## Background

A group of contract machining plants runs its machines into the night with few operators. It is tendering for a mobile robot: a battery vehicle with a collaborative arm that finds its own way, loads machines and carries trays between stations. People share its aisles, and each plant's own fitters will service it.

## Goals

- Six-axis arm for 5 kg, reaching at least 800 mm from the shoulder axis to the last joint's axis.
- Repeatability 0.05 mm. Every joint turns at 200 deg/s, and at least 300 degrees each way. No cable outside the arm.
- Carry 120 kg on a clear area of 500 x 400 mm, no higher than 780 mm.
- Travel at 0.7 m/s, cross 10 mm sills and 5% ramps, and turn round in a 1.1 m aisle.
- Stop from full speed, fully laden, without a wheel lifting.
- Run 5.5 hours at a mean of 260 W and recharge within 2 hours.
- With a flat main battery, one person can push the vehicle and move the arm by hand.

## Constraints

- 100 a year.
- At most 900 x 750 mm over all fittings, and 280 kg.
- Indoors, 5 to 35 °C, with metal dust and coolant mist.
- Supply below 60 V DC. ISO 3691-4 and ISO 10218-1 apply, with a stop button within reach on every side.
- Tool face to ISO 9409-1-50-4-M6.
- The plants' docks press two sprung contacts, one 46 mm above the other and centred 104 mm above the floor, against the vehicle's rear. They charge at 19 A.
- The standard teach pendant (295 x 225 x 45 mm, with a 19 mm handle behind) stows inside the outline.
- Battery, fuses and joint electronics can be reached without taking the arm off.
- The maker has sheet metal, welding, machining and assembly shops, and suppliers of castings, forgings, mouldings, extrusions, gears, rubber, electronics and coatings.

# The design

## What the arm and the tray ask of the vehicle

The vehicle comes to 252 kg, so with 120 kg on deck and 5 kg in the hand it moves 377 kg. A 5% ramp asks 377 × 9.81 × 0.05 = 185 N. With about 70 N of rolling drag, that is 10 N m on each of two 160 mm wheels.

With the tool face farthest out, 962 mm from the shoulder axis, the payload alone asks 5 × 9.81 × 0.962 = 47 N m. With the links' own weight I estimate 110 to 120 N m at rest, and 270 N m on the vehicle at full speed.

## The main choices

| Question | Chosen | Also weighed | Why it loses |
|---|---|---|---|
| Place of the arm | Rear, 255 mm behind the middle | Middle | A 180 mm foot in a 773 mm cabinet leaves two decks under 300 mm long; the tray needs 400 |
| Drive wheels | Each on a rocker with a front castor | Rigid | With the front castors on a 10 mm sill, wheels at mid-length hang 5 mm in the air |
| | | Sprung | Set for the laden grip of 1690 N, the springs leave only about 780 N of the empty vehicle on its castors |
| Joint gearing | Strain wave | Planetary | 3 arc minutes of backlash is 0.8 mm at 917 mm |
| Joint sizes | Three large, three small | All large | Motors, gears and brakes of the wrists would weigh 5 kg more, a whole payload |

## Keeping both drive wheels on the floor

The drive wheels stand at mid-length, so the vehicle turns on the spot. Each rocker pivots 120 mm ahead of the wheel axis and 160 mm behind the front castor's swivel. The rear castors are fixed to the chassis, so no spring lies under the arm.

Buffers end the swing at ±3.5 degrees. The wheel then moves (120 + 80) × tan 3.5° = 12 mm against the castors' line. A sill takes 10 mm and the foot of a 5% ramp 7 mm.

The pivot is a 25 mm pin in two PTFE-lined bushes. With 845 N on the wheel and 606 N on the castor, its root sees 57 N m, or 37 MPa.

## A chassis with nothing machined after welding

Laser-cut plates locate each other by tabs and slots, and the slots have 0.6 mm of play for the plate's thickness. The pivot pins' flanges lie on plate as rolled. The accurate bores for gearbox and pivot sleeve are in the rocker, which is bored in one set-up.

The floor plate is 15 mm thick because skirts and bumpers screw into its edge. The drives leave it a strip only 30 mm wide at mid-length, so the side webs carry the bending there.

The front scanner needs a clear slot under the cabinet, so the cabinet's front posts stand 164 mm ahead of the webs. The deck puts about 900 N on them. If only 100 mm of the 10 mm cabinet floor works at each web, that gives 148 N m / 3333 mm³ = 44 MPa.

## Six joints from two modules

| Axis | Asked | Motor and gear | Reducer's mean limit | Brake |
|---|---|---|---|---|
| J1 to J3 | 110 to 120 N m at J2, the worst | 1.7 × 101 × 0.75 = 129 N m | 140 N m | 222 N m; J1 is to get well under 93 |
| J4 to J6 | 7.1 N m from the payload, plus the hand's weight | 0.3 × 101 × 0.75 = 23 N m | 14 N m | 30 N m |
| Each wheel | 10 N m on a ramp | 20 N m rated, 50 peak | in the bought unit | 15 N m |

I rate the large joints at 125 N m and the wrists at 14. The crossed roller bearing inside each reducer carries the next link. An absolute encoder on the output reads 20 bits in the large joints, 0.006 mm at full reach.

A cable tube runs through each hollow motor shaft: 16 mm bore in the large joints, 10 mm in the wrists. Power and data have separate plugs, so they pass one after the other.

The links are 76 mm aluminium tubes. The upper one sees 16 MPa at the joints' peak of 155 N m. It lies 129 mm beside the forearm, so the two pass with 53 mm between them.

## What each family is made of

| Pieces | Material | Process and what it asks |
|---|---|---|
| Chassis plates | S235 | Laser, jig drilling, welding; tabs and slots |
| Frame | S235 box tube | Sawn square, welded |
| Rockers | S235 | Laser, ground flat, bored |
| Pivot pins, motor shafts | C45 | Turned, running seats ground |
| Cabinet panels, doors | DC01, 1.5 mm | Laser, bend; end panels rolled first |
| Decks | 6061, 12 mm | Laser, then routed edges and counterbores |
| End skirts | ABS | Vacuum formed; 1.3 degrees of draft |
| Foot, elbow, joint housings, wheel covers | A356 | Sand cast; the joints' seats machined |
| Joint caps | ABS | Injection moulded, 300 a year of each size; 2.5 mm wall, drafted bosses |
| Link tubes and fittings | 6061 | Sawn or turned, bonded and pinned |
| Slide rings | PTFE | Parted from tube |

Motors, reducers, brakes, encoders, bearings, castors, wheel drives, battery, sensors and controllers are bought.

## Seeing people and stopping for them

A lidar looks out of a slot at each end, a scanner sits on each door, and a safety edge wraps each end. Six stop buttons cover the four corners and both sides. A stop brakes with the motors first, at 1.2 m/s² from 0.8 m/s; after 0.7 s the contactors open and the spring brakes close.

The safety controller allows travel only with the arm folded over the deck, and both encoders of each joint must agree that it is. While the arm works, the wheel motors hold the vehicle.

## Power, cables and air

The 51.2 V, 36 Ah battery feeds the drives through a 50 A fuse and two contactors. Its 96 cells of 6 Ah, 33 mm thick and 71 mm long, lie in two layers of five staggered rows. They take 347 × 148 × 142 mm of the 400 × 170 × 170 mm case and leave one end to the protection board. The charging strips stay dead until a relay senses the dock. A separate 24 V buffer battery and a rear key switch free the wheel and arm brakes.

The arm needs one plug, into its controller in the cabinet, and its boards pass power and data on from joint to joint. There are no hoses. Two fans draw filtered air through the front panel and hold the cabinet above outside pressure. Gaskets, bands and slide rings close the joints.

## Order of assembly, and service

Weld and coat the chassis. Fit rockers, castors, sensors and skirts, then electrics and battery, then panels, doors and decks. The arm comes next, and the pendant last.

The doors swing open by 100 degrees; to lift one off, first remove the deck above its hinges. The battery slides out to the right, and the vehicle's main fuses sit on rails behind the right door. Three screws open a joint's cap over its board.

## Verdicts

| Target | Verdict |
|---|---|
| 5 kg payload | Not shown yet, even with the load's centre at the tool face: J2 has 125 N m for an estimated 110 to 120, which is too close for a guess. The links' weights must be summed before release, the hand's at J4 too, and J2 needs a stronger motor if they ask more. A centre farther out is to be tested |
| Reach 800 mm | Met: 425 + 392 + 100 = 917 mm |
| Repeatability 0.05 mm | To be tested |
| 200 deg/s | Met by rating: 225 |
| 300 degrees each way | **Missed at the shoulder and elbow**: both joints turn 360, but the upper arm meets the deck about 100 degrees forward of upright, and the forearm meets the base link near 160. The others turn 360. Cabinet and base stand in the way, so I ask the buyer whether these two ranges will do |
| No outside cables | Met |
| 120 kg, 500 x 400 mm, 780 mm high | Met: deck 580 x 490 mm at 700 mm; the cabinet floor under it sees 44 MPa of the 235 that S235 bears |
| 0.7 m/s | Met: 0.8 |
| Ramps | Met: 10 N m of 20 |
| Sills | Swing met; **push missed**: I estimate 1130 N laden against 1250 N of peak drive, but with friction of about 0.65 the tyres grip only 1100 N. Front castors with 100 mm wheels would ask 2 × 606 × 0.75 = 910 N, still to be tested; they need higher pads, a flatter rocker nose to pass under the lid, and more room to swivel, all still to be worked out. With an empty deck the rear castors carry about 810 N and ask 810 × 0.93 = 750 N; the tyres then bear 980 N and grip 640, plus what the drive's pull presses onto them through the rockers, so that is to be tested too |
| 1.1 m aisle | Met: turning circle 0.91 m with the arm folded |
| Laden stop | Met by estimate, to be tested: with the arm over the deck I estimate lift at 1.92 m/s². The way down a 5% ramp adds 9.81 × 0.05 = 0.5, so a controlled stop at 1.6 would lift the rear castors there; it is held to 1.2, which makes 1.7. An arm stretched out ahead can use up that reserve, so the vehicle travels only with the arm folded. A full skid at 2.6 can lift the rear castors until the buffers catch the body, so the spring brakes give only 15 N m at each wheel: (2 × 15 / 0.08 + 70) / 377 = 1.2 m/s². That still holds the laden vehicle on a ramp, which asks 185 × 0.08 / 2 = 7.4 N m. The price is a longer stop when power fails: 0.27 m on the level and 0.46 m down a ramp. Such brakes resist only 2 × 15 / 0.08 × 0.2475 = 93 N m of turning and the base joint can give 155, so the wheel motors hold the vehicle while the arm works, with 155 × 0.08 / (2 × 0.2475) = 25 N m of their 50. With an empty deck the tyres grip only 0.65 × 980 × 0.2475 = 158 N m, and less with the arm stretched out behind, so they may slip at the base joint's peak; that is to be tested, and the arm controller must keep the peak below their grip. If power fails in mid-swing, the base joint's brake can turn the vehicle a little, as its 222 N m exceed those 93. Its axis is upright and holds no weight, so it must get a brake well under 93 / 101 = 0.9 N m; that is to be tested too |
| 5.5 h at 260 W | Met when new: 51.2 × 36 / 260 = 7.1 h. Open when worn: at 80%, the battery gives 51.2 × 36 × 0.8 / 260 = 5.7 h, before any loss to cold. One of 28 Ah would be about 5 kg lighter, but gives 51.2 × 28 / 260 = 5.5 h only when new and drained to the end. Only 3% is to spare, so the battery is to be tested worn and at 5 °C, and the capacity at which it must be replaced worked out from that |
| Recharge in 2 h | Met after a 5.5 h run, which takes out 260 × 5.5 / 51.2 = 28 Ah: 28 / 19 = 1.5 h. From empty, the battery takes 36 / 19 = 1.9 h before the slow end of its charge, so that is to be tested |
| Moving it with a flat battery | Provided for about 20 minutes; to be tested |
| 100 a year | Met: laser work, sand casting and turning suit it |
| 900 x 750 mm, 280 kg | Met: 800 x 676 mm over the scanner guards, 252 kg |
| Heat, dust, mist | To be tested |
| Below 60 V | Met: 16 cells in series × 3.65 V = 58.4 V at full charge; peaks in braking are to be tested |
| ISO 3691-4, ISO 10218-1 | To be tested; stop buttons on every side are met |
| Tool face, dock | Met: four M6 on a 50 mm circle; charging strips 46 mm apart, centred 104 mm above the floor |
| Pendant | Met: its stop button stays 7 mm inside the safety edge |
| Service with the arm on | Met |

The model below still has front castors with 75 mm wheels and a 2.2 N m brake in the base joint. They hold up its release, and so do the sum of the links' weights and the buyer's answer on the joints' ranges.

design.py (build123d, millimetres) builds the pieces and their assembly, and ends with product, the parts list, where each made piece names the folder of its shop programs. Its other words: bodies: what moves as one, the first standing still; joins: how the copies of a body hold; joints: a tree, each at 0 in the pose drawn; stops: copies that meet at the end of a range; couples: gears, screws, belts and cables; rolls: how it runs on the floor; cables: drawn only; order: each copy with the way it comes from, and how far; show: about six seconds of the product at work; along: threaded on before the wire is fixed; carries: the load of its use; yearly: how many are made in a year; spec: the ratings, loads, sizes and flows of such a product; drives: what moves each axis; tools: tool points with their payload; unit: two parts of one bought reducer or screw. Part 1 of 5:

FILE: design.py
"""Mobile collaborative robot: a two-wheel battery vehicle that carries a six-axis 5 kg arm. The front looks to -y."""

from functools import cache
from math import cos, radians, sin, sqrt, tan
from types import SimpleNamespace

from build123d import *


# ---------------------------------------------------------------- general sizes
PITCH = {2: 0.4, 2.5: 0.45, 3: 0.5, 4: 0.7, 5: 0.8, 6: 1, 8: 1.25, 10: 1.5, 16: 2}
CLEAR = {2: 2.4, 2.5: 2.9, 3: 3.4, 4: 4.5, 5: 5.5, 6: 6.6, 8: 9}
CAP_HEAD = {2: 3.8, 2.5: 4.5, 3: 5.5, 4: 7, 5: 8.5, 6: 10, 8: 13}
KEY = {2: 1.5, 2.5: 2, 3: 2.5, 4: 3, 5: 4, 6: 5, 8: 6}
CLINCH = {3: (4.2, 6.3, 1.5), 4: (5.4, 7.9, 2), 5: (6.4, 8.7, 2)}  # shank, body, height
LEAD_IN = 0.5
SLIP = 0.02  # play on the radius of a pilot or spigot
BOND = 0.05  # glue line
PCB = 1.6

# ---------------------------------------------------------------- arm
ARM_Y, DECK_Z = 255, 700
SHOULDER_Z, UPPER_ARM, FOREARM, WRIST_OFFSET, WRIST_DROP, TOOL_FACE = 122, 425, 392, 140, 100, 105
FOREARM_X = 15
SHOULDER_LEAN, FOREARM_DIP = 20, 36
RUNNING_GAP = 0.5
RATIO = 101  # 200 teeth on the fixed flexspline, 202 on the output ring

# A joint module: z runs from the output to the cap
LARGE = SimpleNamespace(
    name="Large", radius=58, wall=4, mouth=-68, blend=5,
    port=75.5, port_room=46, band=12, neck=56.5, spigot=51.5, spigot_length=11, recess=42.5, link_screw=4, link_screws=10,
    top=83, seam=42, slant=20, crown=53.5, crown_edge=11, bead=6, cap_screw=3, cap_circle=48.5, cap_angle=-30, cap_boss=4.5, cap_grip=8,
    gear=55, gear_face=-53.5, gear_back=-36, gear_screw=4, gear_screws=12, gear_circle=51, gear_thread=9.5,  # size 25 hat-type reducer
    ring=42.5, output_face=-62, output_screws=16, output_circle=38.5, cup=30, cup_end=-58, cam=(-57, -43), v_ring=(4, 6),
    plate_flange=4, plate_hub=22.5, hub_end=-19.5, seal=16, seal_width=4, race=18.5, race_split=14.4, race_width=7,
    front_bearing=-30, rear_bearing=12, shaft=12.5, shaft_bore=10.5, rotor_seat=14.25,
    stator=38, air_gap=22.5, stack=(-18, 7), winding=4, sleeve=42, shelf=-17, web=22, phase=2.7, lead_circle=35,
    brake=33, brake_top=42, brake_screw=3, brake_circle=30, disc=26.5, speed_ring=20,
    pillar_screw=3, pillar_circle=37.5, pillar_thread=5, pillar=28, upper_pillar=12, board=43, board_flat=40,
    tube=10, tube_wall=2, keyway=0.6, tube_race=13.5, tube_split=11.3, angle_ring=17, reader=22,
    port_plug=29.5, tube_plug=29, data_plug=11, motor_plug=38, motor_plug_under=True, brake_plug=39, reader_plug=29, wire=2.6)
SMALL = SimpleNamespace(
    name="Small", radius=38, wall=3.5, mouth=-48, blend=3,
    port=51.5, port_room=27, band=10, neck=36.5, spigot=33, spigot_length=9, recess=26.5, link_screw=3, link_screws=8,
    top=68, seam=29, slant=22, crown=35.5, crown_edge=8, bead=5, cap_screw=2.5, cap_circle=31, cap_angle=60, cap_boss=3.5, cap_grip=8,
    gear=35, gear_face=-35.5, gear_back=-25, gear_screw=3, gear_screws=8, gear_circle=32, gear_thread=7.5,  # size 14 hat-type reducer
    ring=25, output_face=-43.5, output_screws=8, output_circle=22, cup=17.5, cup_end=-40, cam=(-39.5, -30), v_ring=(3, 4.5),
    plate_flange=3, plate_hub=15.5, hub_end=-12.5, seal=11.5, seal_width=3, race=13, race_split=9.95, race_width=5,
    front_bearing=-20, rear_bearing=7, shaft=8.5, shaft_bore=6.5, rotor_seat=9.75,
    stator=25, air_gap=14.5, stack=(-11, 2), winding=3, sleeve=28.5, shelf=-10, web=15, phase=1.5, lead_circle=21.7,
    brake=19.5, brake_top=27, brake_screw=2, brake_circle=17, disc=14.5, speed_ring=13,
    pillar_screw=2.5, pillar_circle=23.5, pillar_thread=4.5, pillar=20, upper_pillar=10, board=31, board_flat=26,
    tube=6, tube_wall=1, keyway=0.4, tube_race=9, tube_split=7, angle_ring=10, reader=14,
    port_plug=19.5, tube_plug=20.5, data_plug=7.2, motor_plug=23, motor_plug_under=False, brake_plug=25, reader_plug=21, wire=1.6)
PILLAR_ANGLE, BRAKE_ANGLE, HEAD_ANGLE, PHASE_STEP = 30, 90, 300, 8
TUBE_PLUG_ANGLE, OUTLET_ANGLE, MOTOR_PLUG_ANGLE, BRAKE_PLUG_ANGLE, READER_PLUG_ANGLE = 210, 240, 120, 248, 303  # on the drive board
POWER_PLUG, SIGNAL_PLUG, PIN_PITCH = 10, 4.3, 3  # the sockets' heights, and the motor plug's pitch
MOTOR_PLUG, PHASE_LANE = 17.5, 1.2  # its height when mated; how far outside the board's edge the leads rise to a plug on top
CAP_WALL, CAP_RIB, CAP_DRAFT, BEAD, GASKET, GASKET_GAP = 2.5, 1.2, 0.6, 1.5, 1.5, 1
SHAFT_STEP, SHAFT_FLAT, RETAINER, TUBE_BEARING, TUBE_PRESS, RACE_PRESS = 0.5, 0.5, 6, 4, 0.02, 0.005
SNAP_RING, GROOVE = (1.75, 1.2), (0.5, 1.3)  # across, along
SEAL_WASHER, SET_SCREW, GROMMET_COLLAR = 0.5, 4, 2
RELIEF, PLATE_SLIP = 0.8, 0.03  # the bearing plate's room for the flexspline's diaphragm, and its play on the radius
PLATE_SCREW, PLATE_THREAD = 3, 8.5
ANGLE_RING_T, RING_KEY = 3.5, 2
SLIDE_PRESS, SLIDE_PLAY = 0.04, 0.15  # on the slide ring's radii; its bore closes by the press fit, and further when the joint is warm
BAND_GRIP = 0.75  # a sealing band is stretched by this much on the radius
ODD_SCREW = 6  # one screw of each neck stands this far out of step, so that the link goes on in one way only
for j in (LARGE, SMALL):
    j.joint = j.mouth - RUNNING_GAP  # where the next link begins
    j.screw_depth = j.band / 2  # of the radial screws, from the neck's end
    j.plate_seat, j.relief = j.gear_back + j.plate_flange, (j.cup - 1, j.ring + 0.5)
    j.board_z = j.web + j.pillar
    j.retainer_z = j.board_z + PCB + j.upper_pillar
    j.pilot_top, j.ring_top = j.cup_end - 1, j.retainer_z - 3.6
    j.shaft_start, j.shaft_end = j.pilot_top + j.v_ring[1], j.board_z - 3
    j.tube_start, j.tube_end = j.mouth + 1.5, j.retainer_z + RETAINER
    j.ring_seat = j.ring_top - ANGLE_RING_T
    j.tube_groove = j.tube - j.tube_wall / 4, j.ring_seat - SNAP_RING[1], j.ring_seat - SNAP_RING[1] + GROOVE[1]
    j.shaft_groove = j.shaft - GROOVE[0], j.front_bearing - GROOVE[1], j.front_bearing
    j.plate_groove = j.race + GROOVE[0], j.front_bearing + j.race_width, j.front_bearing + j.race_width + GROOVE[1]

FOOT_R, FOOT_RIM, FOOT_CONE, FOOT_BOLTS, FOOT_SCOOP, FOOT_ROOM = 90, 10, (60, 38), 76, 30, 55
FOOT_TOP = SHOULDER_Z + LARGE.joint
FOOT_BOSS_W, FOOT_BOSS_H, FOOT_BOSS_Y, FOOT_DOWELS, FOOT_WALL, FOOT_OUTLET = 50, 36, 86, 72, 6, 20
FOOT_PIN = 6, 20
UPPER_X = LARGE.port - LARGE.joint
TUBE_R, TUBE_WALL, TUBE_LAP = 38.05, 3, 25
TUBE_SEAT, LINK_PIN = 35.5, (4, 8)
TUBE_SPIGOT = TUBE_SEAT - 2 * BOND
FLARE, FITTING_BORE, WRIST_COLLAR = 26, 30, 1.5
ELBOW_END, ELBOW_START, ELBOW_DROP = 82, LARGE.joint - LARGE.band, FOREARM_X - UPPER_X
# The elbow's round sections fan out from one line: their angle, how far their inside and outside lie from that line, and their wall
ELBOW_ROWS = [(0, ELBOW_END - 57.5, ELBOW_END + 57.5, 11.5), (22, 19.5, 133.5, 6), (45, 13.5, 110, 5), (68, 11, 91.5, 5.5),
              (90, ELBOW_START - ELBOW_DROP - TUBE_R, ELBOW_START - ELBOW_DROP + TUBE_R, TUBE_R - FITTING_BORE)]
SLEEVE = WRIST_OFFSET - FOREARM_X - SMALL.port + SMALL.joint
TOOL_BODY_END, TOOL_ROOM, LIGHT_RING, TOOL_SCREWS, TOOL_CIRCLE = -86, 29, 6, 6, 34.2
TOOL_BUTTON_Z, TOOL_SOCKET_Z, TOOL_BOARD_R, TOOL_BOARD_CIRCLE, TOOL_SPACER, TOOL_PILOT, TOOL_PLUGS = -68, -65, 27, 21, 4, 3, 14
ISO_BOSS, ISO_RECESS, ISO_CIRCLE, ISO_DEPTH, ISO_PIN = 63, 31.5, 50, 6, 6  # ISO 9409-1-50-4-M6
TOOL_FLANGE_Z = TOOL_BODY_END - LIGHT_RING
TOOL_COLLAR, TOOL_POCKET, TOOL_FLOOR, TOOL_WINDOW, TOOL_PIN, TOOL_PIN_AT = 36.6, 27.5, TOOL_FLANGE_Z + 1.5, 16, (3, 8), (33.5, 41)  # under the light ring
TOOL_BOARD_Z = TOOL_FLOOR + TOOL_SPACER

# ---------------------------------------------------------------- vehicle
SKIN, SKIRT, GAP = 1.5, 3, 1
HALF_WIDTH, SEAM_Y, CORNER_Y, CORNER, BOW_ANGLE, BOW_R = 290, 288, 317, 60, 4.5, 2730
END_Y = CORNER_Y + CORNER
CABINET_Z, BAND_LOW, BAND_HIGH = (215, 684), 262, 655
DOOR_Y, DOOR_FLANGE, TRIM_FOOT, TRIM_CROWN, TRIM_R, TRIM_LOW, TRIM_HIGH = 282, 15.5, 215, 148, 30, 362, 554
PANEL_X = HALF_WIDTH - SKIN
DOOR_INNER = PANEL_X - SKIN
HINGE_AT, HINGE_Z, DOOR_OPEN = (279, -274), (310, 530), 100
LOCK_Y, LOCK_Z = 210, 451
KEEPER_T, KEEPER_FLAT, KEEPER_WING, KEEPER_RAMP = 3, 20, 20, 15
STOP_Z, KEY_Z, START_Z, SOCKET_Z, ISOLATOR_Z = 605, 457, 534, 474, 414
VENT_Z, VENT = (381, 530), (210, 10)
RECESS, RECESS_Z, RECESS_R, PAN_Y = (358, 272), 460, 20, 297
PENDANT, PENDANT_Z, PENDANT_FACE, HOOK_Z, HOOK_SCREWS = (295, 225, 45), 355, 369, 530, [(x, z) for x in (-30, 30) for z in (380, 505)]
SCANNER_Z, SCANNER_SCREWS, GUARD_X, GUARD_W, GUARD_T, GUARD_Z, GUARD_SCREWS = 595, (44, 48), 330, 66, 8, 548, 50
BACKING, BACKING_Z, BACKING_T, SCANNER_LEAD = (110, 120), 585, 5, 14  # behind the scanner and its guard
PANEL_HOLE, LAMP_HOLE = 22.3, 19.2  # 22 mm and 19 mm panel devices
DECK_T, DECK_EDGE, DECK_SPLIT, DECK_HOLE_AT, DECK_HOLE = 12, 2.5, 104, (158, 205), 50
DECK_SCREWS, DECK_PINS = [(x, y) for x in (-245, 245) for y in (-272, 20)], [(-247, 35), (247, 35)]
REAR_DECK_SCREWS = [(247, 153), (247, 310), (80, 143), (80, 317)]
ARM_PLATE_R, ARM_PLATE_SCREWS, ARM_CABLE_Y, ARM_CABLE_HOLE, ARM_PLUG = 89, 45, 228, 32, 35

BASE_X, WAIST_X, WAIST_Y, FLANK_Y, BASE_CORNER_Y, BASE_CORNER = 287, 266, 195, 230, 322, 55
CLEARANCE, FRONT_TOP, REAR_TOP, SLOT_END = 30, 152, 166, -108
SKIRT_PLAY = 0.4  # between a formed skirt and the floor plate
SKIRT_DRAFT, SKIRT_EDGE = 1.3, 6  # of the end skirts' tops and flanks
SCOOP_Y, SCOOP, SCOOP_RIM = 375, (180, 86), (225, 56)  # the front skirt's hollow: its floor, then half width and foot of floor and rim
HATCH_W, HATCH_FOOT, HATCH_SCREWS = 150, 103, [(-58, -315), (58, -315)]
LIGHT, LIGHT_FOOT, LIGHT_TOP, LIGHT_WRAP = 12, 72, 28, 24
LIGHT_SLOT = LIGHT + 0.8  # takes the scatter of the acrylic sheet's thickness; the glue fills the rest
BUMPER_Z, BUMPER, BUMPER_SCREWS = (32, 49), 13, (12, 29)
SKIRT_SCREW_X, SKIRT_TOP_SCREWS, EDGE_LEAD, EDGE_RAIL = 150, (-85, 170), 72, (3, 13)
BASE_STOP_AT, LAMP_Y, LEFT_LAMPS, RIGHT_LAMPS = (160, 118), 162, (144, 110, 76), (131, 99)
CHARGER, CHARGER_Z, CHARGER_Y, CHARGER_SCREWS, STRIP, STRIP_PITCH = (88, 73, 6), 104, 386, 70, (80, 20, 3), 46
STUD_SLEEVE, STUD_HOLE, ANTENNA = (8, 6.6), 8.2, (40, 16, 1.5)
COVER_R, COVER_H, COVER_SCREWS = 118, 17, [(y, z) for y in (-106, 106) for z in (-30, 41)]
LIDAR_Y, LIDAR, LIDAR_TOP, LIDAR_WINDOW, WINDOW_END, WINDOW_R = 320, 50, 201, 90, 351, 10
LIDAR_RIM = 68, 57, 4

# The chassis and what it carries
FLOOR_T, WEB_T, PLATE_T = 15, 10, 10
FLOOR_TOP, CABINET_FLOOR, TOP_PLATE = CLEARANCE + FLOOR_T, 204, DECK_Z - DECK_T - PLATE_T
CABINET_TOP = CABINET_FLOOR + PLATE_T
LID_Z, INNER_X = FRONT_TOP - SKIRT, WAIST_X - SKIRT
WEB_X, CROSS_Y, CROSS_X, BRIDGE_Z, BRIDGE_X, BRIDGE_END, REAR_WALL_Y, GUSSET_X = 172, 200, 255, 100, 252, 355, 277, 115
TAB, TAB_DEPTH, WEB_FEET, WEB_HEADS, CROSS_TAB_X, BRIDGE_TAB_X, DRIVER_HOLE = 40, 8, (-130, 130), (-40, 160), 60, 150, 12
FRONT_BRIDGE_X, FRONT_TAB_X, LEAD_SLOT, LEAD_SLOT_Z = 160, 120, (44, 30), 121  # the front web and bridge end inside the rockers
TAB_PLAY, PLATE_PLAY = 0.2, 0.6  # along a slot, and across it for the scatter of the plate's thickness
POST, POST_WALL, POST_X, POST_Y, RAIL_Y = 40, 3, 240, 268, (-268, 128, 268)
PANEL_SCREW_X, PANEL_SCREW_Z, HINGE_SCREW_Y, HINGE_SCREWS, KEY_HOLE, RIVET_NUT = 246, (260, 600), 261, 30, 10, 7
WHEEL_R, WHEEL_W, WHEEL_X, HUB_R, HUB_CAP_R, HUB_CAP_CIRCLE, HUB_CAP_SCREWS = 80, 45, 225, 68, 65, 58, 6
# Each drive wheel shares a rocker with the front castor of its side, and the rear castors are rigid: the body stands on pivots and rear castors, with no spring under it.
# The wheels carry 980 N unladen and 1690 N loaded. A castor lifts at 510 N m sideways, 565 rearward and 365 forward; the arm at full speed asks 270
PIVOT_Y, PIVOT_Z, ROCK = -120, 90, 3.5  # the wheel rises and drops 12 against the castors: a 10 mm sill, the foot of a 5% ramp
PIVOT_D, PIVOT_FLANGE, PIVOT_CIRCLE, PIVOT_PILOT, PIVOT_FLOAT, END_WASHER = 25, (70, 10), 54, 8, 0.1, 4
BUSH, BUSH_FLANGE, ROCKER_SLEEVE, SLEEVE_FLANGE = (28, 16.5), (35, 1.5), (38, 48), 6  # diameter and length
PIVOT_LENGTH = ROCKER_SLEEVE[1] + 2 * (BUSH_FLANGE[1] + PIVOT_FLOAT)
SLEEVE_START = WEB_X + WEB_T + PIVOT_FLANGE[1] + PIVOT_FLOAT + BUSH_FLANGE[1]
CARRIER_X, CARRIER_T, CARRIER_TOP, CARRIER_NECK, CARRIER_TIP = 205.5, 11.5, 128, 138, -310
CARRIER_MIDDLE = CARRIER_X + CARRIER_T / 2
BUFFER, BUFFER_Y = (20, 22), (-190, 118)  # under the rocker: they meet the floor plate at the ends of its swing
DRIVE_WINDOW, MOTOR_WINDOW = 54, 40  # half the width of the openings in floor and webs
GEARBOX_PILOT, GEARBOX_CIRCLE, GEARBOX_SCREWS, DRIVE_FLANGE_CIRCLE, HUB_PIN = 64, 79, 8, 31.5, 5  # size 64 flange gearbox, ISO 9409-1-31.5 output
CASTOR_X, CASTOR_Y, CASTOR_R, CASTOR_TRAIL, CASTOR_PLATE, CASTOR_SCREWS, CASTOR_HOLE = 208, 280, 37.5, 25, (80, 100, 5), (60, 80), 136
CASTOR_SWAY = 8  # the front ones move to and fro with their rockers
BRACKET_H, BRACKET_SCREWS, LIDAR_SCREWS = 20, 80, 44
READER_Y, READER_SCREWS, READER_PILLAR, READER_HOLE, IMU_AT, IMU_SCREWS = -150, 76, 40, 60, (110, -10), 50
BATTERY, BATTERY_Y, CHASSIS_SHEET = (400, 170, 170), -150, 2
TRAY_LENGTH, TRAY_SCREWS, TRAY_PLAY, TRAY_WALL, TRAY_LEAD, TRAY_FLARE = 390, (340, 100), 4, 30, 20, 15
TRAY_LINER = 360, 6, 18  # sponge on the tray's walls: it takes up the scatter of the case's width
STOP, STOP_SCREWS, STOP_TRAVEL = (44, 70, 36), (226, 40), 4  # the end stops slide this far each way
CLAMP, CLAMP_RODS, ROD_LENGTH, BATTERY_PAD, PAD_GAP = (40, 220, 16), 200, 210, (30, 150, 3), 2.5  # the clamp's nuts follow the case up and down
BATTERY_SOCKET = (-150, 40, 50, 22)  # its x, then its size
WHEEL_DRIVER, WHEEL_DRIVER_AT, WHEEL_DRIVER_SCREWS, DUCT_AT, DUCT = (90, 122, 40), (125, 165), 136, (120, 50), (100, 50)
BACKPLATE_X, BACKPLATE_Y, BACKPLATE_FOOT, BACKPLATE_SCREWS = -30, (-22, 278), -45, (8, 128, 248)
LUG, LUG_SCREW, HEADROOM = (30, 19, 5), 11, 3  # upright plates stand on their feet, end below the frame and are slotted onto lugs
CONTROLLER, CONTROLLER_AT, CONTROLLER_SCREWS, COMPUTER, COMPUTER_AT, COMPUTER_SCREWS = (253, 172, 67), (128, 520), (200, 186), (180, 110, 55), (158, 330), (196, 80)
RAIL_Z, RAIL_LENGTH, RAIL_SCREWS, RESISTOR_AT, RESISTOR_SCREWS, PASS_AT, PASS_HOLE = (540, 400), 280, 266, (128, 255), 180, (18, 330), 50
FAN, FAN_T, FAN_SCREWS, FILTER_T = 80, 25, 71.5, 10
FAN_BOX, FAN_Y = (236, 254), 345  # behind both slots of the front panel: the fans draw through them alone, about 30 m3/h, and keep the cabinet over the outside pressure
AIR_OUTLET, AIR_OUTLET_PITCH, AIR_OUTLET_Y, SILL_LAP = (150, 10), (270, 20), 315, 10
# Units on the cabinet floor: place, size, pitch of the two screws
FLOOR_UNITS = {"Charge relay": ((-215, 150), (50, 70, 45), 84), "Release battery": ((215, 130), (60, 130, 70), 144), "Release diodes": ((215, 5), (40, 42, 30), 56)}
REEL, REEL_AT, REEL_FLANGE = (96, 36), (-85, 268), 6  # for the pendant's lead, under its pan


# ---------------------------------------------------------------- sketches, holes and patterns
def outline(corners, plane=Plane.XY):
    """A sketch through corners (x, y) or (x, y, size): a positive size rounds the corner, a negative one chamfers it."""
    with BuildSketch(plane) as sketch:
        Polygon(*[c[:2] for c in corners], align=None)
        for x, y, size in (c for c in corners if len(c) > 2):
            corner = sketch.vertices().sort_by_distance((x, y, 0))[0]
            fillet(corner, size) if size > 0 else chamfer(corner, -size)
    return sketch.sketch


def half_section(*corners):
    """Corners (radius, z) of a round piece, ready to revolve about z."""
    return outline(corners, Plane.XZ)


def inset(corners, by):
    """The same line of corners, moved to its left."""
    points, moved = [Vector(*c[:2]) for c in corners], []
    for k, corner in enumerate(corners):
        ways = [(b - a).normalized() for a, b in zip(points, points[1:])][max(k - 1, 0):k + 1]
        a, b = (Vector(-w.Y, w.X) for w in (ways[0], ways[-1]))
        at = points[k] + (a + b) * (by / (1 + a.dot(b)))
        moved.append((at.X, at.Y, *(r - by if a.cross(b).Z > 0 else r + by for r in corner[2:])))
    return moved


def bent(corners, thickness, plane=Plane.XY):
    """The section of a bent sheet: one face follows the corners, the other lies to their left."""
    return outline(corners + inset(corners, thickness)[::-1], plane)


def mirrored(corners):
    """The corners on the other side of x = 0, in the order that carries the line on."""
    return [(-c[0], *c[1:]) for c in reversed(corners) if c[0]]


def turned_round(corners):
    return [(-c[0], -c[1], *c[2:]) for c in corners]


def ring(inner, outer, z0, z1, mode=Mode.ADD):
    revolve(half_section((inner, z0), (outer, z0), (outer, z1), (inner, z1)), Axis.Z, mode=mode)


def block(x, y, z, radius=0, along=Axis.Z, mode=Mode.ADD):
    """A box between (from, to) on each axis, with its edges along one axis rounded."""
    with BuildPart(mode=Mode.PRIVATE) as box:
        with Locations(Pos(*(sum(span) / 2 for span in (x, y, z)))):
            Box(*(abs(b - a) for a, b in (x, y, z)))
        if radius:
            fillet(box.edges().filter_by(along), radius)
    add(box.part, mode=mode)


def about(size, middle=0):
    return middle - size / 2, middle + size / 2


@cache
def hole_shape(d, depth, tapped=False, point=False, sink=0):
    """What a drill, tap and countersink take out below z = 0."""
    core = (d - PITCH[d]) / 2 if tapped else d / 2
    floor = depth + 3 * PITCH[d] if tapped else depth
    mouth = [(0, 0.2), (sink / 2 + 0.2, 0.2), (d / 2, (d - sink) / 2)] if sink else [(0, 0), (d / 2, 0)]
    pilot = [(core, -depth), (core, -floor)] if tapped else []
    with BuildPart(mode=Mode.PRIVATE) as shape:
        revolve(half_section(*mouth, (d / 2, -depth), *pilot, (0, -floor - (core / tan(radians(59)) if tapped or point else 0))), Axis.Z)
    return shape.part


HOLE_TABLE = []  # the holes of what has been built, as its drawing lists them


def drilled(places, d, depth, sink=0, point=False, pitch=0):
    """Holes down each place's -z."""
    HOLE_TABLE.extend(SimpleNamespace(at=at, d=d, depth=depth, sink=sink, blind=point, pitch=pitch) for at in places)
    with Locations(*places):
        add(hole_shape(d, depth, bool(point and pitch), point, sink), mode=Mode.SUBTRACT)


def threaded(places, d, depth, pitch=None):
    """Threads right through."""
    drilled(places, d, depth, pitch=pitch or PITCH[d])


def tapped(places, d, depth):
    """Blind threads, with their deeper pilot holes."""
    drilled(places, d, depth, point=True, pitch=PITCH[d])


def sunk(places, d, depth, below=0.1):
    """Holes for ISO 10642 screws whose heads lie just below the face."""
    drilled(places, CLEAR[d], depth, sink=round(2.24 * d + 2 * below, 1))


def facing(at, way, x=None):
    return Plane(at, x_dir=x, z_dir=way).location


def circle_of(count, radius, z, start=0, down=False):
    return [Rot(0, 0, start + 360 * k / count) * Pos(radius, 0, z) * Rot(180 * down, 0, 0) for k in range(count)]


def round_about(count, radius, z, start=None):
    """Places that look outward from the z axis."""
    return [Rot(0, 0, (180 / count if start is None else start) + 360 * k / count) * Pos(radius, 0, z) * Rot(0, 90, 0) for k in range(count)]


def grid(dx, dy, at=Location()):
    return [at * Pos(x, y) for x in sorted({-dx / 2, dx / 2}) for y in sorted({-dy / 2, dy / 2})]


def lowered(places, by):
    return [at * Pos(0, 0, -by) for at in places]


def behind(places, by):
    """The same places on the far face of a wall."""
    return [at * Rot(180, 0, 0) for at in lowered(places, by)]


def each(frames, places):
    return [frame * at for frame in frames for at in places]


HERE, OVER, HALF_TURN = [Location()], Rot(180, 0, 0), [Location(), Rot(0, 0, 180)]


# ---------------------------------------------------------------- standard parts
@cache
def make_screw(standard, d, length):
    with BuildPart() as screw:
        tip = [(0, -length), (d / 2 - 0.1 * d, -length), (d / 2, 0.1 * d - length)]
        head = {"ISO4762": [(d / 2, 0), (CAP_HEAD[d] / 2, 0), (CAP_HEAD[d] / 2, d, -0.1 * d), (0, d)],
                "ISO7380": [(d / 2, 0), (0.95 * d, 0), (0.95 * d, 0.1 * d), (0.75 * d, 0.38 * d), (0.4 * d, 0.55 * d), (0, 0.55 * d)],
                "ISO10642": [(d / 2, -0.62 * d), (1.12 * d, 0), (0, 0)]}[standard]
        revolve(half_section(*tip, *head), Axis.Z)
        with BuildSketch(Plane.XY.offset(head[-1][1])):
            RegularPolygon(KEY[d] / 2 * (1 if standard == "ISO4762" else 0.8), 6, major_radius=False)
        extrude(amount=-0.4 * d, mode=Mode.SUBTRACT)
    return screw.part


@cache
def make_set_screw(d, length):
    with BuildPart() as screw:
        revolve(half_section((0, -length), (d / 2, -length, -0.12 * d), (d / 2, 0), (0, 0)), Axis.Z)
        with BuildSketch():
            RegularPolygon(0.22 * d, 6, major_radius=False)
        extrude(amount=-0.75 * d, mode=Mode.SUBTRACT)
    return screw.part


@cache
def make_nut(d, across, height):
    with BuildPart() as nut:
        with BuildSketch():
            RegularPolygon(across / 2, 6, major_radius=False)
            Circle(d / 2, mode=Mode.SUBTRACT)
        extrude(amount=height)
    return nut.part


@cache
def make_ring(inner, outer, z0, z1):
    """Washers, spacers, bearing rings, seals and bands."""
    with BuildPart() as part:
        ring(inner, outer, z0, z1)
    return part.part


@cache
def make_dowel(d, length):
    with BuildPart() as dowel:
        revolve(half_section((0, 0), (d / 2, 0, -0.1 * d), (d / 2, length, -0.1 * d), (0, length)), Axis.Z)
    return dowel.part


def make_diamond_pin(d, length, head):
    """Relieved along x, so that it sets the angle and leaves the pitch free."""
    with BuildPart() as pin:
        add(make_dowel(d, length))
        with BuildSketch(Plane.XY.offset(length - head)):
            Circle(d)
            Polygon((0.35 * d, 0), (0, 0.75 * d), (-0.35 * d, 0), (0, -0.75 * d), align=None, mode=Mode.SUBTRACT)
        extrude(amount=head, mode=Mode.SUBTRACT)
    return pin.part


@cache
def make_clinch_nut(d):
    shank, body, height = CLINCH[d]
    with BuildPart() as nut:
        ring(d / 2, body / 2, 0, height)
        ring(d / 2, shank / 2, -0.9, 0)
    return nut.part


@cache
def make_pillar(d, length, thread):
    with BuildPart() as pillar:
        with BuildSketch():
            RegularPolygon(0.9 * d, 6, major_radius=False)
        extrude(amount=length)
        ring(0, d / 2, -thread, 0)
        drilled([Pos(0, 0, length)], d, 2.4 * d)
    return pillar.part


# ---------------------------------------------------------------- joint modules
def seam_plane(j, lift=0):
    return Plane((0, 0, j.seam), x_dir=(cos(radians(j.slant)), 0, sin(radians(j.slant))), z_dir=(-sin(radians(j.slant)), 0, cos(radians(j.slant)))).offset(lift)


def port_frame(j):
    """On the end of the port's neck, z outward."""
    return facing((j.port, 0, 0), (1, 0, 0), x=(0, 0, 1))


def output_frame(j):
    """On the end of the neck that the output carries, z toward the joint."""
    return Pos(0, 0, j.joint)


def link_screws(j, radius):
    first, *others = round_about(j.link_screws, radius, -j.screw_depth)
    return [Rot(0, 0, ODD_SCREW) * first] + others


def neck_screws(j):
    return link_screws(j, j.neck)


def spigot_screws(j):
    """In a spigot that begins at z = 0 and points down."""
    return link_screws(j, j.spigot)


def cut_neck(j, frame):
    """The seat of the band, the bore for the next spigot and the radial screw holes, below the frame's z = 0."""
    with BuildPart(mode=Mode.PRIVATE) as cutter:
        ring(j.neck, j.radius + 2, -j.band, 0)
        revolve(half_section((0, 0), (j.spigot + LEAD_IN, 0), (j.spigot, -LEAD_IN), (j.spigot, -j.spigot_length), (0, -j.spigot_length)), Axis.Z)
    add(frame * cutter.part, mode=Mode.SUBTRACT)
    sunk(each([frame], neck_screws(j)), j.link_screw, j.neck - j.spigot + 1, below=0.3)


def cap_seats(j):
    """The three spot faces under the cap's screws."""
    drop = (j.cap_boss + 0.5) * tan(radians(j.slant)) + 1
    return [at * Pos(0, 0, round(j.seam + at.position.X * tan(radians(j.slant)) - drop, 1)) for at in circle_of(3, j.cap_circle, 0, j.cap_angle)]


def gear_screws(j, z):
    return circle_of(j.gear_screws, j.gear_circle, z, 180 / j.gear_screws, down=True)


def plate_screws(j, z):
    """Between the reducer's screws."""
    return circle_of(2, j.gear - 1.5 * PLATE_SCREW, z, 90, down=True)


def output_screws(j, z):
    return circle_of(j.output_screws, j.output_circle, z, down=True)


def pillars(j, z):
    return circle_of(3, j.pillar_circle, z, PILLAR_ANGLE)


def brake_screws(j, z):
    return circle_of(3, j.brake_circle, z, BRAKE_ANGLE)


def phase_holes(j, z):
    """One through the web for each lead of the motor."""
    return [Rot(0, 0, MOTOR_PLUG_ANGLE + k * PHASE_STEP) * Pos(j.lead_circle, 0, z) for k in (-1, 0, 1)]


def reader_screws(j, z):
    return circle_of(2, j.reader - 2.5, z, 90)


def housing_body(j, stock=0):
    """The barrel and its port, blended."""
    with BuildPart() as body:
        with BuildSketch(Plane.XY.offset(j.mouth - stock)):
            with Locations(Rot(0, 0, 180)):
                Circle(j.radius)
        extrude(amount=j.top - j.mouth + stock)
        with BuildSketch(Plane.YZ):
            Circle(j.radius - 1)
        extrude(amount=j.port + stock)
        fillet(body.edges().filter_by(GeomType.BSPLINE), j.blend)
    return body.part


def housing_room(j):
    """The cored room round the motor's sleeve, open to the cap and to the port."""
    inner = j.radius - j.wall
    with BuildPart() as room:
        revolve(half_section((j.sleeve, j.shelf, 2), (inner, j.shelf, 2), (inner, j.top), (0, j.top), (0, j.web), (j.sleeve, j.web)), Axis.Z)
        for start, height in ((j.cap_circle, j.top), (j.sleeve - j.cap_boss, j.web)):  # bosses of the cap's screws, and their ribs
            with BuildSketch(Plane.XY.offset(j.shelf)):
                with PolarLocations((start + j.radius) / 2, 3, j.cap_angle):
                    SlotCenterToCenter(j.radius - start, 2 * j.cap_boss)
            extrude(amount=height - j.shelf, mode=Mode.SUBTRACT)
        with BuildPart():
            with BuildSketch(Plane.YZ.offset(sqrt(inner ** 2 - j.port_room ** 2) - 0.5)):
                Circle(j.port_room)
            extrude(amount=j.port)
            revolve(half_section((0, j.mouth), (j.radius, j.mouth), (j.radius, j.shelf - 1), (j.sleeve + 1, j.shelf - 1), (j.sleeve + 1, j.web + 1), (0, j.web + 1)), Axis.Z, mode=Mode.SUBTRACT)
    return room.part


def housing_bores(j):
    """From the mouth inward: one bore for reducer and bearing plate, then the seats of stator and rear bearing."""
    spring = j.rear_bearing + j.race_width + 1
    return [(j.gear + LEAD_IN, j.mouth), (j.gear, j.mouth + LEAD_IN), (j.gear, j.plate_seat), (j.stator, j.plate_seat, -LEAD_IN),
            (j.stator, j.stack[1]), (j.stator - 1, j.stack[1]), (j.stator - 1, j.rear_bearing), (j.race, j.rear_bearing, -LEAD_IN), (j.race, spring), (j.seal, spring), (j.seal, j.web + 0.5)]


def make_housing(j):
    with BuildPart() as housing:
        add(housing_body(j))
        add(housing_room(j), mode=Mode.SUBTRACT)
        split(bisect_by=seam_plane(j), keep=Keep.BOTTOM)
        revolve(half_section((0, j.mouth), *housing_bores(j), (0, j.web + 0.5)), Axis.Z, mode=Mode.SUBTRACT)
        cut_neck(j, port_frame(j))
        tapped(gear_screws(j, j.plate_seat), j.gear_screw, j.gear_thread)
        tapped(plate_screws(j, j.plate_seat), PLATE_SCREW, PLATE_THREAD)
        tapped(pillars(j, j.web), j.pillar_screw, j.pillar_thread + 1)
        tapped(brake_screws(j, j.web), j.brake_screw, j.pillar_thread + 1)
        drilled(phase_holes(j, j.web), j.phase + 0.5, j.web - j.rear_bearing)
        drilled(lowered(cap_seats(j), -10), 2 * j.cap_boss + 1, 10)
        tapped(cap_seats(j), j.cap_screw, 2 * j.cap_screw)
    return housing.part


def seam_oval(j, radius, plane):
    with BuildSketch(plane) as oval:
        Ellipse(radius / cos(radians(j.slant)), radius)
    return oval.sketch


def cap_dome(j, wall, foot):
    with BuildPart() as dome:
        with BuildSketch(Plane.XY.offset(j.top - wall)) as crown:
            Circle(j.crown - wall)
        loft([seam_oval(j, j.radius - wall, seam_plane(j, foot)).face(), crown.sketch.face()], ruled=True)
        fillet(dome.faces().sort_by(Axis.Z)[-1].edges(), j.crown_edge - wall)
    return dome.part


def cap_body(j):
    """The dome on its bead."""
    rows = (0, BEAD), (j.bead - 1, BEAD - 0.15), (j.bead, 0.5)
    with BuildPart() as body:
        loft([Pos(0, 0, z) * seam_oval(j, j.radius + out, seam_plane(j, GASKET_GAP)).face() for z, out in rows], ruled=True)
        add(cap_dome(j, 0, GASKET_GAP + 1))
    return body.part


def cap_room(j):
    with BuildPart() as room:
        add(cap_dome(j, CAP_WALL, GASKET_GAP - 1))
        with BuildSketch():  # the screws' bosses, each on a rib
            with PolarLocations(j.cap_circle, 3, j.cap_angle):
                Circle(j.cap_boss + 0.05)
                Rectangle(15, CAP_RIB, align=(Align.MIN, Align.CENTER))
        extrude(amount=j.top, taper=-CAP_DRAFT, mode=Mode.SUBTRACT)
    return room.part


def cap_feet(j):
    """They stand on the housing's spot faces."""
    with BuildPart() as feet:
        with Locations(*cap_seats(j)):
            Cone(j.cap_boss - 0.15, j.cap_boss, j.cap_grip, align=(Align.CENTER, Align.CENTER, Align.MIN))
    return feet.part


def cap_wells(j):
    """The screws' holes, and the wells of their heads."""
    hole, well = CLEAR[j.cap_screw] / 2, CAP_HEAD[j.cap_screw] / 2 + 0.2
    with BuildPart(mode=Mode.PRIVATE) as one:
        revolve(half_section((0, 0), (hole, 0), (hole, j.cap_grip), (well, j.cap_grip), (well + j.top * tan(radians(CAP_DRAFT)), j.cap_grip + j.top), (0, j.cap_grip + j.top)), Axis.Z)
    return [seat * one.part for seat in cap_seats(j)]


def make_cap(j):
    with BuildPart() as cap:
        add(cap_body(j))
        add(cap_room(j), mode=Mode.SUBTRACT)
        add(cap_feet(j))
        add(cap_wells(j), mode=Mode.SUBTRACT)
    return cap.part


def make_gasket(j):
    """Closed-cell EPDM sponge, squeezed by a third: about 80 N on the large cap, 2 MPa under its screws."""
    with BuildPart() as gasket:
        extrude(seam_oval(j, j.radius + 0.5, Plane.XY), GASKET)
        extrude(seam_oval(j, j.cap_circle + j.cap_boss + 0.8, Plane.XY), GASKET, mode=Mode.SUBTRACT)
    return gasket.part


def make_output_flange(j):
    end, pilot, socket = j.joint - j.spigot_length, j.cup + 0.6 - SLIP, j.tube - TUBE_PRESS
    with BuildPart() as flange:
        revolve(half_section((j.recess, end, -LEAD_IN), (j.spigot - SLIP, end, -LEAD_IN), (j.spigot - SLIP, j.output_face, -LEAD_IN), (pilot, j.output_face), (pilot, j.pilot_top, -LEAD_IN),
                             (socket, j.pilot_top, -LEAD_IN), (socket, j.tube_start), (j.tube - j.tube_wall, j.tube_start), (j.tube - j.tube_wall, j.mouth, -LEAD_IN), (j.recess, j.mouth)), Axis.Z)
        drilled(output_screws(j, j.mouth), CLEAR[j.gear_screw], j.output_face - j.mouth)
        threaded(each([output_frame(j)], spigot_screws(j)), j.link_screw, j.spigot - j.recess + 1)
    return flange.part


def make_slide_ring(j):
    """Between the heads of the reducer's screws and the next link."""
    bore, outside, top = j.spigot + SLIDE_PLAY, j.gear + SLIDE_PRESS, j.gear_face - j.gear_screw - 0.5
    with BuildPart() as slide:
        revolve(half_section((bore, j.mouth), (outside, j.mouth), (outside, top, -LEAD_IN), (bore, top)), Axis.Z)
    return slide.part


def make_cable_tube(j):
    """Pressed home in the output flange. Its other end runs in a bearing, and has a keyway and a snap ring's groove for the angle ring."""
    bore = j.tube - j.tube_wall
    with BuildPart() as tube:
        revolve(half_section((bore, j.tube_start), (j.tube, j.tube_start, -0.3), (j.tube, j.tube_end, -0.3), (bore, j.tube_end)), Axis.Z)
        ring(j.tube_groove[0], j.tube, *j.tube_groove[1:], Mode.SUBTRACT)
        with BuildSketch(Plane.YZ.offset(j.tube - j.keyway)):
            SlotCenterPoint((0, j.tube_end), (0, j.ring_top - RING_KEY), RING_KEY)
        extrude(amount=j.keyway, mode=Mode.SUBTRACT)
    return tube.part


def make_v_ring(j):
    """Grips the cable tube; its lip runs on the wave generator and keeps the grease out of the hollow shaft."""
    (wide, long), bore = j.v_ring, j.tube - 0.2
    with BuildPart() as seal:
        revolve(half_section((bore, 0), (j.tube + wide - 1, 0), (j.tube + wide - 1, long - 2.2), (j.tube + 1.2, long - 2.2), (j.tube + wide, long - 0.4), (j.tube + wide, long + 0.2),
                             (j.tube + wide - 0.5, long + 0.2), (bore, long - 1.8)), Axis.Z)
    return seal.part


def make_snap_ring(inner):
    with BuildPart() as clip:
        ring(inner, inner + SNAP_RING[0], 0, SNAP_RING[1])
        block((0, 2 * inner), about(3), (0, SNAP_RING[1]), mode=Mode.SUBTRACT)
    return clip.part


def make_tube_grommet(j):
    """Lines an end of the cable tube, where the wires twist."""
    bore = j.tube - j.tube_wall
    with BuildPart() as grommet:
        revolve(half_section((bore - 0.5, -5), (bore + 0.2, -5, -0.3), (bore + 0.2, 0), (j.tube, 0), (j.tube, GROMMET_COLLAR), (bore - 0.5, GROMMET_COLLAR, 0.8)), Axis.Z)
    return grommet.part


def shaft_flats(j):
    """The stretches of the shaft whose flat drives the wave generator, and the brake and encoder."""
    return (j.shaft_start, j.cam[1]), (j.web + 4, j.shaft_end)


def make_motor_shaft(j):
    end, inner, collar = j.shaft - SHAFT_STEP, j.front_bearing + j.race_width, j.stack[1]
    with BuildPart() as shaft:
        revolve(half_section((j.shaft_bore, j.shaft_start), (end, j.shaft_start, -0.3), (end, j.cam[1]), (j.shaft, j.cam[1], -0.3), (j.shaft, inner), (j.rotor_seat - BOND, inner, -0.3),
                             (j.rotor_seat - BOND, collar), (j.race - 1.5, collar, -0.3), (j.race - 1.5, j.rear_bearing - 0.5, -0.3), (j.rotor_seat, j.rear_bearing - 0.5), (j.rotor_seat, j.rear_bearing), (j.shaft, j.rear_bearing),
                             (j.shaft, j.web - 1, -0.3), (end, j.web - 1), (end, j.shaft_end, -0.3), (j.shaft_bore, j.shaft_end)), Axis.Z)
        ring(j.shaft_groove[0], j.shaft, *j.shaft_groove[1:], Mode.SUBTRACT)
        for stretch in shaft_flats(j):
            block((end - SHAFT_FLAT, end + 1), about(2 * end), stretch, mode=Mode.SUBTRACT)
    return shaft.part


def bearing_plate_blank(j):
    """As turned: it holds the shaft's fixed bearing between a shoulder and a snap ring."""
    with BuildPart() as plate:
        revolve(half_section((j.seal, j.gear_back, -0.3), (j.gear - PLATE_SLIP, j.gear_back, -0.3), (j.gear - PLATE_SLIP, j.plate_seat, -LEAD_IN), (j.plate_hub, j.plate_seat), (j.plate_hub, j.hub_end, -LEAD_IN),
                             (j.race, j.hub_end, -0.3), (j.race, j.front_bearing), (j.seal, j.front_bearing)), Axis.Z)
        ring(j.race, *j.plate_groove, Mode.SUBTRACT)
    return plate.part


def make_bearing_plate(j):
    """Screwed to the housing, and clamped with the reducer's rigid flange; it stands clear of the flexing diaphragm."""
    with BuildPart() as plate:
        add(bearing_plate_blank(j))
        ring(*j.relief, j.gear_back, j.gear_back + RELIEF, Mode.SUBTRACT)
        drilled(gear_screws(j, j.gear_back), CLEAR[j.gear_screw], j.plate_flange)
        sunk(plate_screws(j, j.gear_back), PLATE_SCREW, j.plate_flange)
    return plate.part


def make_drive_board(j):
    with BuildPart() as board:
        with BuildSketch():
            Circle(j.board)
            with Locations((j.board_flat + j.board, 0)):  # the way of the cables from the port
                Rectangle(2 * j.board, 2 * j.board, mode=Mode.SUBTRACT)
            with PolarLocations(j.cap_circle, 3, j.cap_angle):
                Circle(j.cap_boss + 0.8, mode=Mode.SUBTRACT)
            Circle(j.tube + 1, mode=Mode.SUBTRACT)
        extrude(amount=PCB)
        drilled(pillars(j, PCB), j.pillar_screw + 0.2, PCB)
    return board.part


def make_retainer(j):
    """The cable tube's bearing and the angle reader are centred in one bore."""
    with BuildPart() as plate:
        with BuildSketch() as star:
            Circle(j.reader + 1)
            with PolarLocations(j.pillar_circle / 2, 3, PILLAR_ANGLE):
                SlotCenterToCenter(j.pillar_circle, 2.6 * j.pillar_screw)
            fillet(star.vertices().filter_by(lambda v: abs(Vector(v).length - j.reader - 1) < 0.01 and abs(v.Y) > 0.01), 2)
            Circle(j.tube_race - 1, mode=Mode.SUBTRACT)
        extrude(amount=RETAINER)
        ring(0, j.tube_race - RACE_PRESS, RETAINER - TUBE_BEARING, RETAINER, Mode.SUBTRACT)
        drilled(pillars(j, RETAINER), CLEAR[j.pillar_screw], RETAINER)
        drilled(reader_screws(j, RETAINER), CLEAR[2], RETAINER)
    return plate.part


def cut_shaft_hole(j):
    """The bore with one flat that fits the motor shaft's ends; retaining compound fills the play."""
    end = j.shaft - SHAFT_STEP + SLIP
    with BuildSketch(mode=Mode.PRIVATE) as hole:
        Circle(end)
        with Locations((2 * end - SHAFT_FLAT, 0)):
            Rectangle(2 * end, 2 * end, mode=Mode.SUBTRACT)
    extrude(hole.sketch, j.top, both=True, mode=Mode.SUBTRACT)


def make_flexspline(j):
    """The reducer's fixed part: the hat-shaped flexspline on the outer ring of the crossed roller bearing."""
    with BuildPart() as part:
        revolve(half_section((j.ring, j.gear_face), (j.gear - SLIP, j.gear_face), (j.gear - SLIP, j.gear_back, -LEAD_IN), (j.cup, j.gear_back), (j.cup, j.cup_end), (j.cup + 0.5, j.cup_end),
                             (j.cup + 0.5, j.gear_back - 1), (j.ring, j.gear_back - 1), *roller_track(j, 0)), Axis.Z)
        drilled(gear_screws(j, j.gear_face), CLEAR[j.gear_screw], j.gear_back - j.gear_face)
    return part.part


def roller_track(j, play):
    """The vee in which the crossed rollers run."""
    z = j.gear_back - 5.5
    return [(j.ring - play, z + 2.5), (j.ring - play - 2.5, z), (j.ring - play, z - 2.5)]


def make_circular_spline(j):
    """The reducer's output: the rigid ring, which is also the bearing's inner ring."""
    with BuildPart() as part:
        revolve(half_section((j.cup + 0.6, j.output_face), (j.ring - 0.05, j.output_face), *roller_track(j, 0.05)[::-1], (j.ring - 0.05, j.gear_back - 1.5), (j.cup + 0.6, j.gear_back - 1.5)), Axis.Z)
        threaded(output_screws(j, j.output_face), j.gear_screw, 2.5 * j.gear_screw)
    return part.part


def make_wave_generator(j):
    with BuildPart() as part:
        revolve(half_section((0, j.cam[0]), (j.cup - 0.1, j.cam[0]), (j.cup - 0.1, j.cam[0] + 7), (j.shaft + 4, j.cam[0] + 7), (j.shaft + 4, j.cam[1]), (0, j.cam[1])), Axis.Z)
        ring(0, j.tube + j.v_ring[0] + 1, j.cam[0], j.shaft_start, Mode.SUBTRACT)
        cut_shaft_hole(j)
    return part.part


def make_stator(j):
    with BuildPart() as stator:
        ring(j.air_gap, j.stator - BOND, *j.stack)
        ring(j.air_gap + 1.5, j.stator - 1.5, j.stack[0] - j.winding, j.stack[1] + j.winding)
    return stator.part


def make_brake(j):
    with BuildPart() as brake:
        ring(j.shaft + 3.5, j.brake, j.web, j.brake_top)
        ring(0, j.disc + 0.4, j.brake_top - 4.7, j.brake_top - 2.3, Mode.SUBTRACT)
        drilled(brake_screws(j, j.brake_top), CLEAR[j.brake_screw], j.brake_top - j.web)
    return brake.part


def make_brake_disc(j):
    with BuildPart() as disc:
        ring(0, j.shaft + 2.5, j.web + 4, j.brake_top + 1)
        ring(0, j.disc, j.brake_top - 4.5, j.brake_top - 2.5)
        cut_shaft_hole(j)
    return disc.part


def make_speed_ring(j):
    with BuildPart() as part:
        ring(0, j.speed_ring, j.brake_top + 1, j.shaft_end)
        cut_shaft_hole(j)
    return part.part


def make_speed_head():
    with BuildPart() as head:
        block(about(6), about(8), (-2.5, 0))
    return head.part


def ring_screw(j, radius):
    return round_about(1, radius, j.ring_top - ANGLE_RING_T / 2, 180)


def make_angle_ring(j):
    """The snap ring under it sets the reading gap and its key the zero, so that it goes back to the same place after a change of the board."""
    with BuildPart() as part:
        ring(j.tube + SLIP, j.angle_ring, j.ring_seat, j.ring_top)
        block((j.tube - j.keyway + 0.1, j.tube + 1), about(RING_KEY - SLIP), (j.ring_top - RING_KEY, j.ring_top))
        threaded(ring_screw(j, j.angle_ring), 2, j.angle_ring - j.tube + 0.5)
    return part.part


def make_angle_reader(j):
    with BuildPart() as reader:
        ring(j.tube + 0.5, j.reader, j.retainer_z - 3, j.retainer_z)
        ring(j.tube + 0.5, j.tube_race - 1 - SLIP, j.retainer_z, j.retainer_z + 1.5)
        threaded(reader_screws(j, j.retainer_z), 2, 3)
    return reader.part

# ---------------------------------------------------------------- foot, links and tool flange
def foot_body():
    with BuildPart() as body:
        revolve(half_section((0, 0), (FOOT_R, 0), (FOOT_R - 0.5, FOOT_RIM), FOOT_CONE, (LARGE.radius, FOOT_TOP - LARGE.band), (LARGE.radius - 0.5, FOOT_TOP), (0, FOOT_TOP)), Axis.Z)
        with BuildPart(mode=Mode.PRIVATE) as pocket:
            revolve(half_section((0, 0), (FOOT_SCOOP - 1, 0, 3), (FOOT_SCOOP + 0.5, FOOT_TOP - FOOT_RIM), (0, FOOT_TOP - FOOT_RIM)), Axis.Z)
        with Locations(*circle_of(4, FOOT_CONE[0] + 2 + FOOT_SCOOP, FOOT_RIM, 45)):  # for the bolts
            add(pocket.part, mode=Mode.SUBTRACT)
        with BuildSketch():
            with Locations((0, FOOT_BOSS_Y / 2)):
                RectangleRounded(FOOT_BOSS_W, FOOT_BOSS_Y, 5)
        extrude(amount=FOOT_BOSS_H, taper=2)
        extrude(outline([(FOOT_BOSS_Y, 0), (FOOT_R + 1, 0), (FOOT_R + 1, FOOT_BOSS_H), (FOOT_BOSS_Y - FOOT_BOSS_H * tan(radians(2)), FOOT_BOSS_H)], Plane.YZ), FOOT_R, both=True, mode=Mode.SUBTRACT)
    return body.part


FOOT_HOLLOW = [(0, 0), (FOOT_ROOM, 0), (FOOT_ROOM - 1, 32), (LARGE.port_room, FOOT_TOP - LARGE.band), (LARGE.port_room - 0.5, FOOT_TOP), (0, FOOT_TOP)]


def foot_room():
    with BuildPart() as room:
        revolve(half_section(*FOOT_HOLLOW), Axis.Z)
        with BuildSketch():
            with Locations((0, (FOOT_BOSS_Y - FOOT_WALL) / 2)):
                RectangleRounded(FOOT_BOSS_W - 2 * FOOT_WALL, FOOT_BOSS_Y - FOOT_WALL, 4)
        extrude(amount=FOOT_BOSS_H - FOOT_WALL, taper=2)
    return room.part


OUTLET_AT = Pos(0, FOOT_BOSS_Y, 0) * Rot(2, 0, 0) * facing((0, 0, FOOT_BOSS_H / 2 - 1), (0, 1, 0))  # for the lead of an arm that stands on a bench; blanked here


def make_foot():
    with BuildPart() as foot:
        add(foot_body())
        add(foot_room(), mode=Mode.SUBTRACT)
        cut_neck(LARGE, Pos(0, 0, FOOT_TOP))
        drilled(circle_of(4, FOOT_BOLTS, FOOT_RIM, 45), CLEAR[8], FOOT_RIM)
        drilled([OUTLET_AT], FOOT_OUTLET, FOOT_WALL + 0.5)
        drilled(circle_of(2, FOOT_DOWELS, 0, down=True), 6.02, 11, point=True)
    return foot.part


def make_plug(d, head, length):
    with BuildPart() as plug:
        revolve(half_section((0, -length), (d / 2, -length, -LEAD_IN), (d / 2, 0), (head / 2, 0), (head / 2, 0.8), (0, 0.8)), Axis.Z)
    return plug.part


def male_end(j):
    """A spigot for a neck of this size, below z = 0."""
    return [(j.recess, -j.spigot_length, -LEAD_IN), (j.spigot - SLIP, -j.spigot_length, -LEAD_IN), (j.spigot - SLIP, 0)]


def link_pins(radius, z):
    """They set a glued joint's angle, and back up its glue; painted over"""
    return round_about(2, radius, z, 90)


def drill_spigot(frame):
    """For the pins, in a spigot whose tube begins at the frame."""
    drilled(each([frame], link_pins(TUBE_SPIGOT, TUBE_LAP / 2)), LINK_PIN[0] - 0.02, TUBE_SPIGOT - FITTING_BORE + 0.2)


def make_flare():
    j, rim = LARGE, 2.5
    with BuildPart() as flare:
        revolve(half_section(*male_end(j), (j.radius - 0.5, 0), (j.radius - 0.5, FLARE), (TUBE_SPIGOT, FLARE), (TUBE_SPIGOT, FLARE + TUBE_LAP, -1), (FITTING_BORE, FLARE + TUBE_LAP, -LEAD_IN),
                             (FITTING_BORE, j.recess - FITTING_BORE), (j.recess, 0)), Axis.Z)
        with BuildSketch(Plane.XZ):
            with BuildLine():
                cove = RadiusArc((j.radius - 0.5, rim), (TUBE_R, FLARE), 27)
                Polyline(cove @ 1, (j.radius - 0.5, FLARE), cove @ 0)
            make_face()
        revolve(axis=Axis.Z, mode=Mode.SUBTRACT)
        threaded(spigot_screws(j), j.link_screw, j.spigot - j.recess + 1)
        drill_spigot(Pos(0, 0, FLARE))
    return flare.part


UPPER_TUBE = UPPER_ARM - 2 * (LARGE.port + FLARE)
FOREARM_TUBE = FOREARM - ELBOW_END - SMALL.port - WRIST_COLLAR


def tube_pins(length):
    return link_pins(TUBE_R, TUBE_LAP / 2) + link_pins(TUBE_R, length - TUBE_LAP / 2)


def make_link_tube(length):
    """Bored at both ends for the spigots."""
    end = [(TUBE_R - TUBE_WALL, TUBE_LAP + 1), (TUBE_SEAT, TUBE_LAP + 1), (TUBE_SEAT, 0, -LEAD_IN), (TUBE_R, 0)]
    with BuildPart() as tube:
        revolve(half_section(*end, *[(r, length - z, *size) for r, z, *size in end[::-1]]), Axis.Z)
        drilled(tube_pins(length), LINK_PIN[0] + 0.02, TUBE_WALL)
    return tube.part


def elbow_bend(hollow=False):
    """The bend from the J3 neck to the forearm, or the room inside it."""
    with BuildPart() as bend:
        for angle, inside, outside, wall in ELBOW_ROWS:
            with BuildSketch(Pos(ELBOW_END, 0, ELBOW_START) * Rot(0, -angle, 0) * Pos(-(inside + outside) / 2, 0)):
                Circle((outside - inside) / 2 - wall * hollow)
        loft()
    return bend.part


ELBOW_TUBE = facing((ELBOW_END, 0, ELBOW_DROP), (1, 0, 0))


def make_elbow():
    j = LARGE
    with BuildPart() as elbow:
        add(elbow_bend())
        add(elbow_bend(hollow=True), mode=Mode.SUBTRACT)
        ring(j.port_room, j.neck, ELBOW_START, j.joint)
        with BuildPart(mode=Mode.PRIVATE) as spigot:
            revolve(half_section((FITTING_BORE, 0), (TUBE_SPIGOT, 0), (TUBE_SPIGOT, TUBE_LAP, -1), (FITTING_BORE, TUBE_LAP)), Axis.Z)
        add(ELBOW_TUBE * spigot.part)
        cut_neck(j, output_frame(j))
        drill_spigot(ELBOW_TUBE)
    return elbow.part


def make_wrist_fitting():
    j, end = SMALL, WRIST_COLLAR + TUBE_LAP
    with BuildPart() as fitting:
        revolve(half_section(*male_end(j), (TUBE_R, 0), (TUBE_R, WRIST_COLLAR), (TUBE_SPIGOT, WRIST_COLLAR), (TUBE_SPIGOT, end, -1), (FITTING_BORE + 1, end, -LEAD_IN), (FITTING_BORE + 1, 6), (j.recess, 2)), Axis.Z)
        threaded(spigot_screws(j), j.link_screw, j.spigot - j.recess + 1)
        drill_spigot(Pos(0, 0, WRIST_COLLAR))
    return fitting.part


def make_wrist_sleeve():
    j = SMALL
    with BuildPart() as sleeve:
        revolve(half_section(*male_end(j), (j.radius - 0.5, 0, -0.3), (j.radius - 0.5, SLEEVE), (j.recess, SLEEVE)), Axis.Z)
        cut_neck(j, Pos(0, 0, SLEEVE))
        threaded(spigot_screws(j), j.link_screw, j.spigot - j.recess + 1)
    return sleeve.part


def tool_screws(z):
    return circle_of(TOOL_SCREWS, TOOL_CIRCLE, z, 30, down=True)


def tool_pin(down):
    return circle_of(1, TOOL_PIN_AT[0], TOOL_BODY_END, TOOL_PIN_AT[1], down)


def tool_board_screws(z):
    return circle_of(3, TOOL_BOARD_CIRCLE, z, 30)


TOOL_BUTTONS, TOOL_SOCKETS = round_about(2, SMALL.radius, TOOL_BUTTON_Z, 90), round_about(2, SMALL.radius, TOOL_SOCKET_Z, 0)


def make_tool_body():
    j = SMALL
    with BuildPart() as body:
        revolve(half_section((TOOL_ROOM, TOOL_BODY_END, -LEAD_IN), (j.radius, TOOL_BODY_END), (j.radius, j.joint), (TOOL_ROOM, j.joint)), Axis.Z)
        cut_neck(j, output_frame(j))
        tapped(tool_screws(TOOL_BODY_END), 2.5, 7)
        drilled(tool_pin(True), TOOL_PIN[0] + 0.02, TOOL_PIN[1] / 2 + 1, point=True)
        threaded(TOOL_BUTTONS, 10, j.radius - TOOL_ROOM + 1, 1)
        threaded(TOOL_SOCKETS, 8, j.radius - TOOL_ROOM + 1, 1)
    return body.part


def make_light_ring():
    """Lies loose round the flange's collar, and carries no load."""
    with BuildPart() as light:
        ring(TOOL_COLLAR + 0.1, SMALL.radius + 0.5, 0, LIGHT_RING - 0.15)
    return light.part
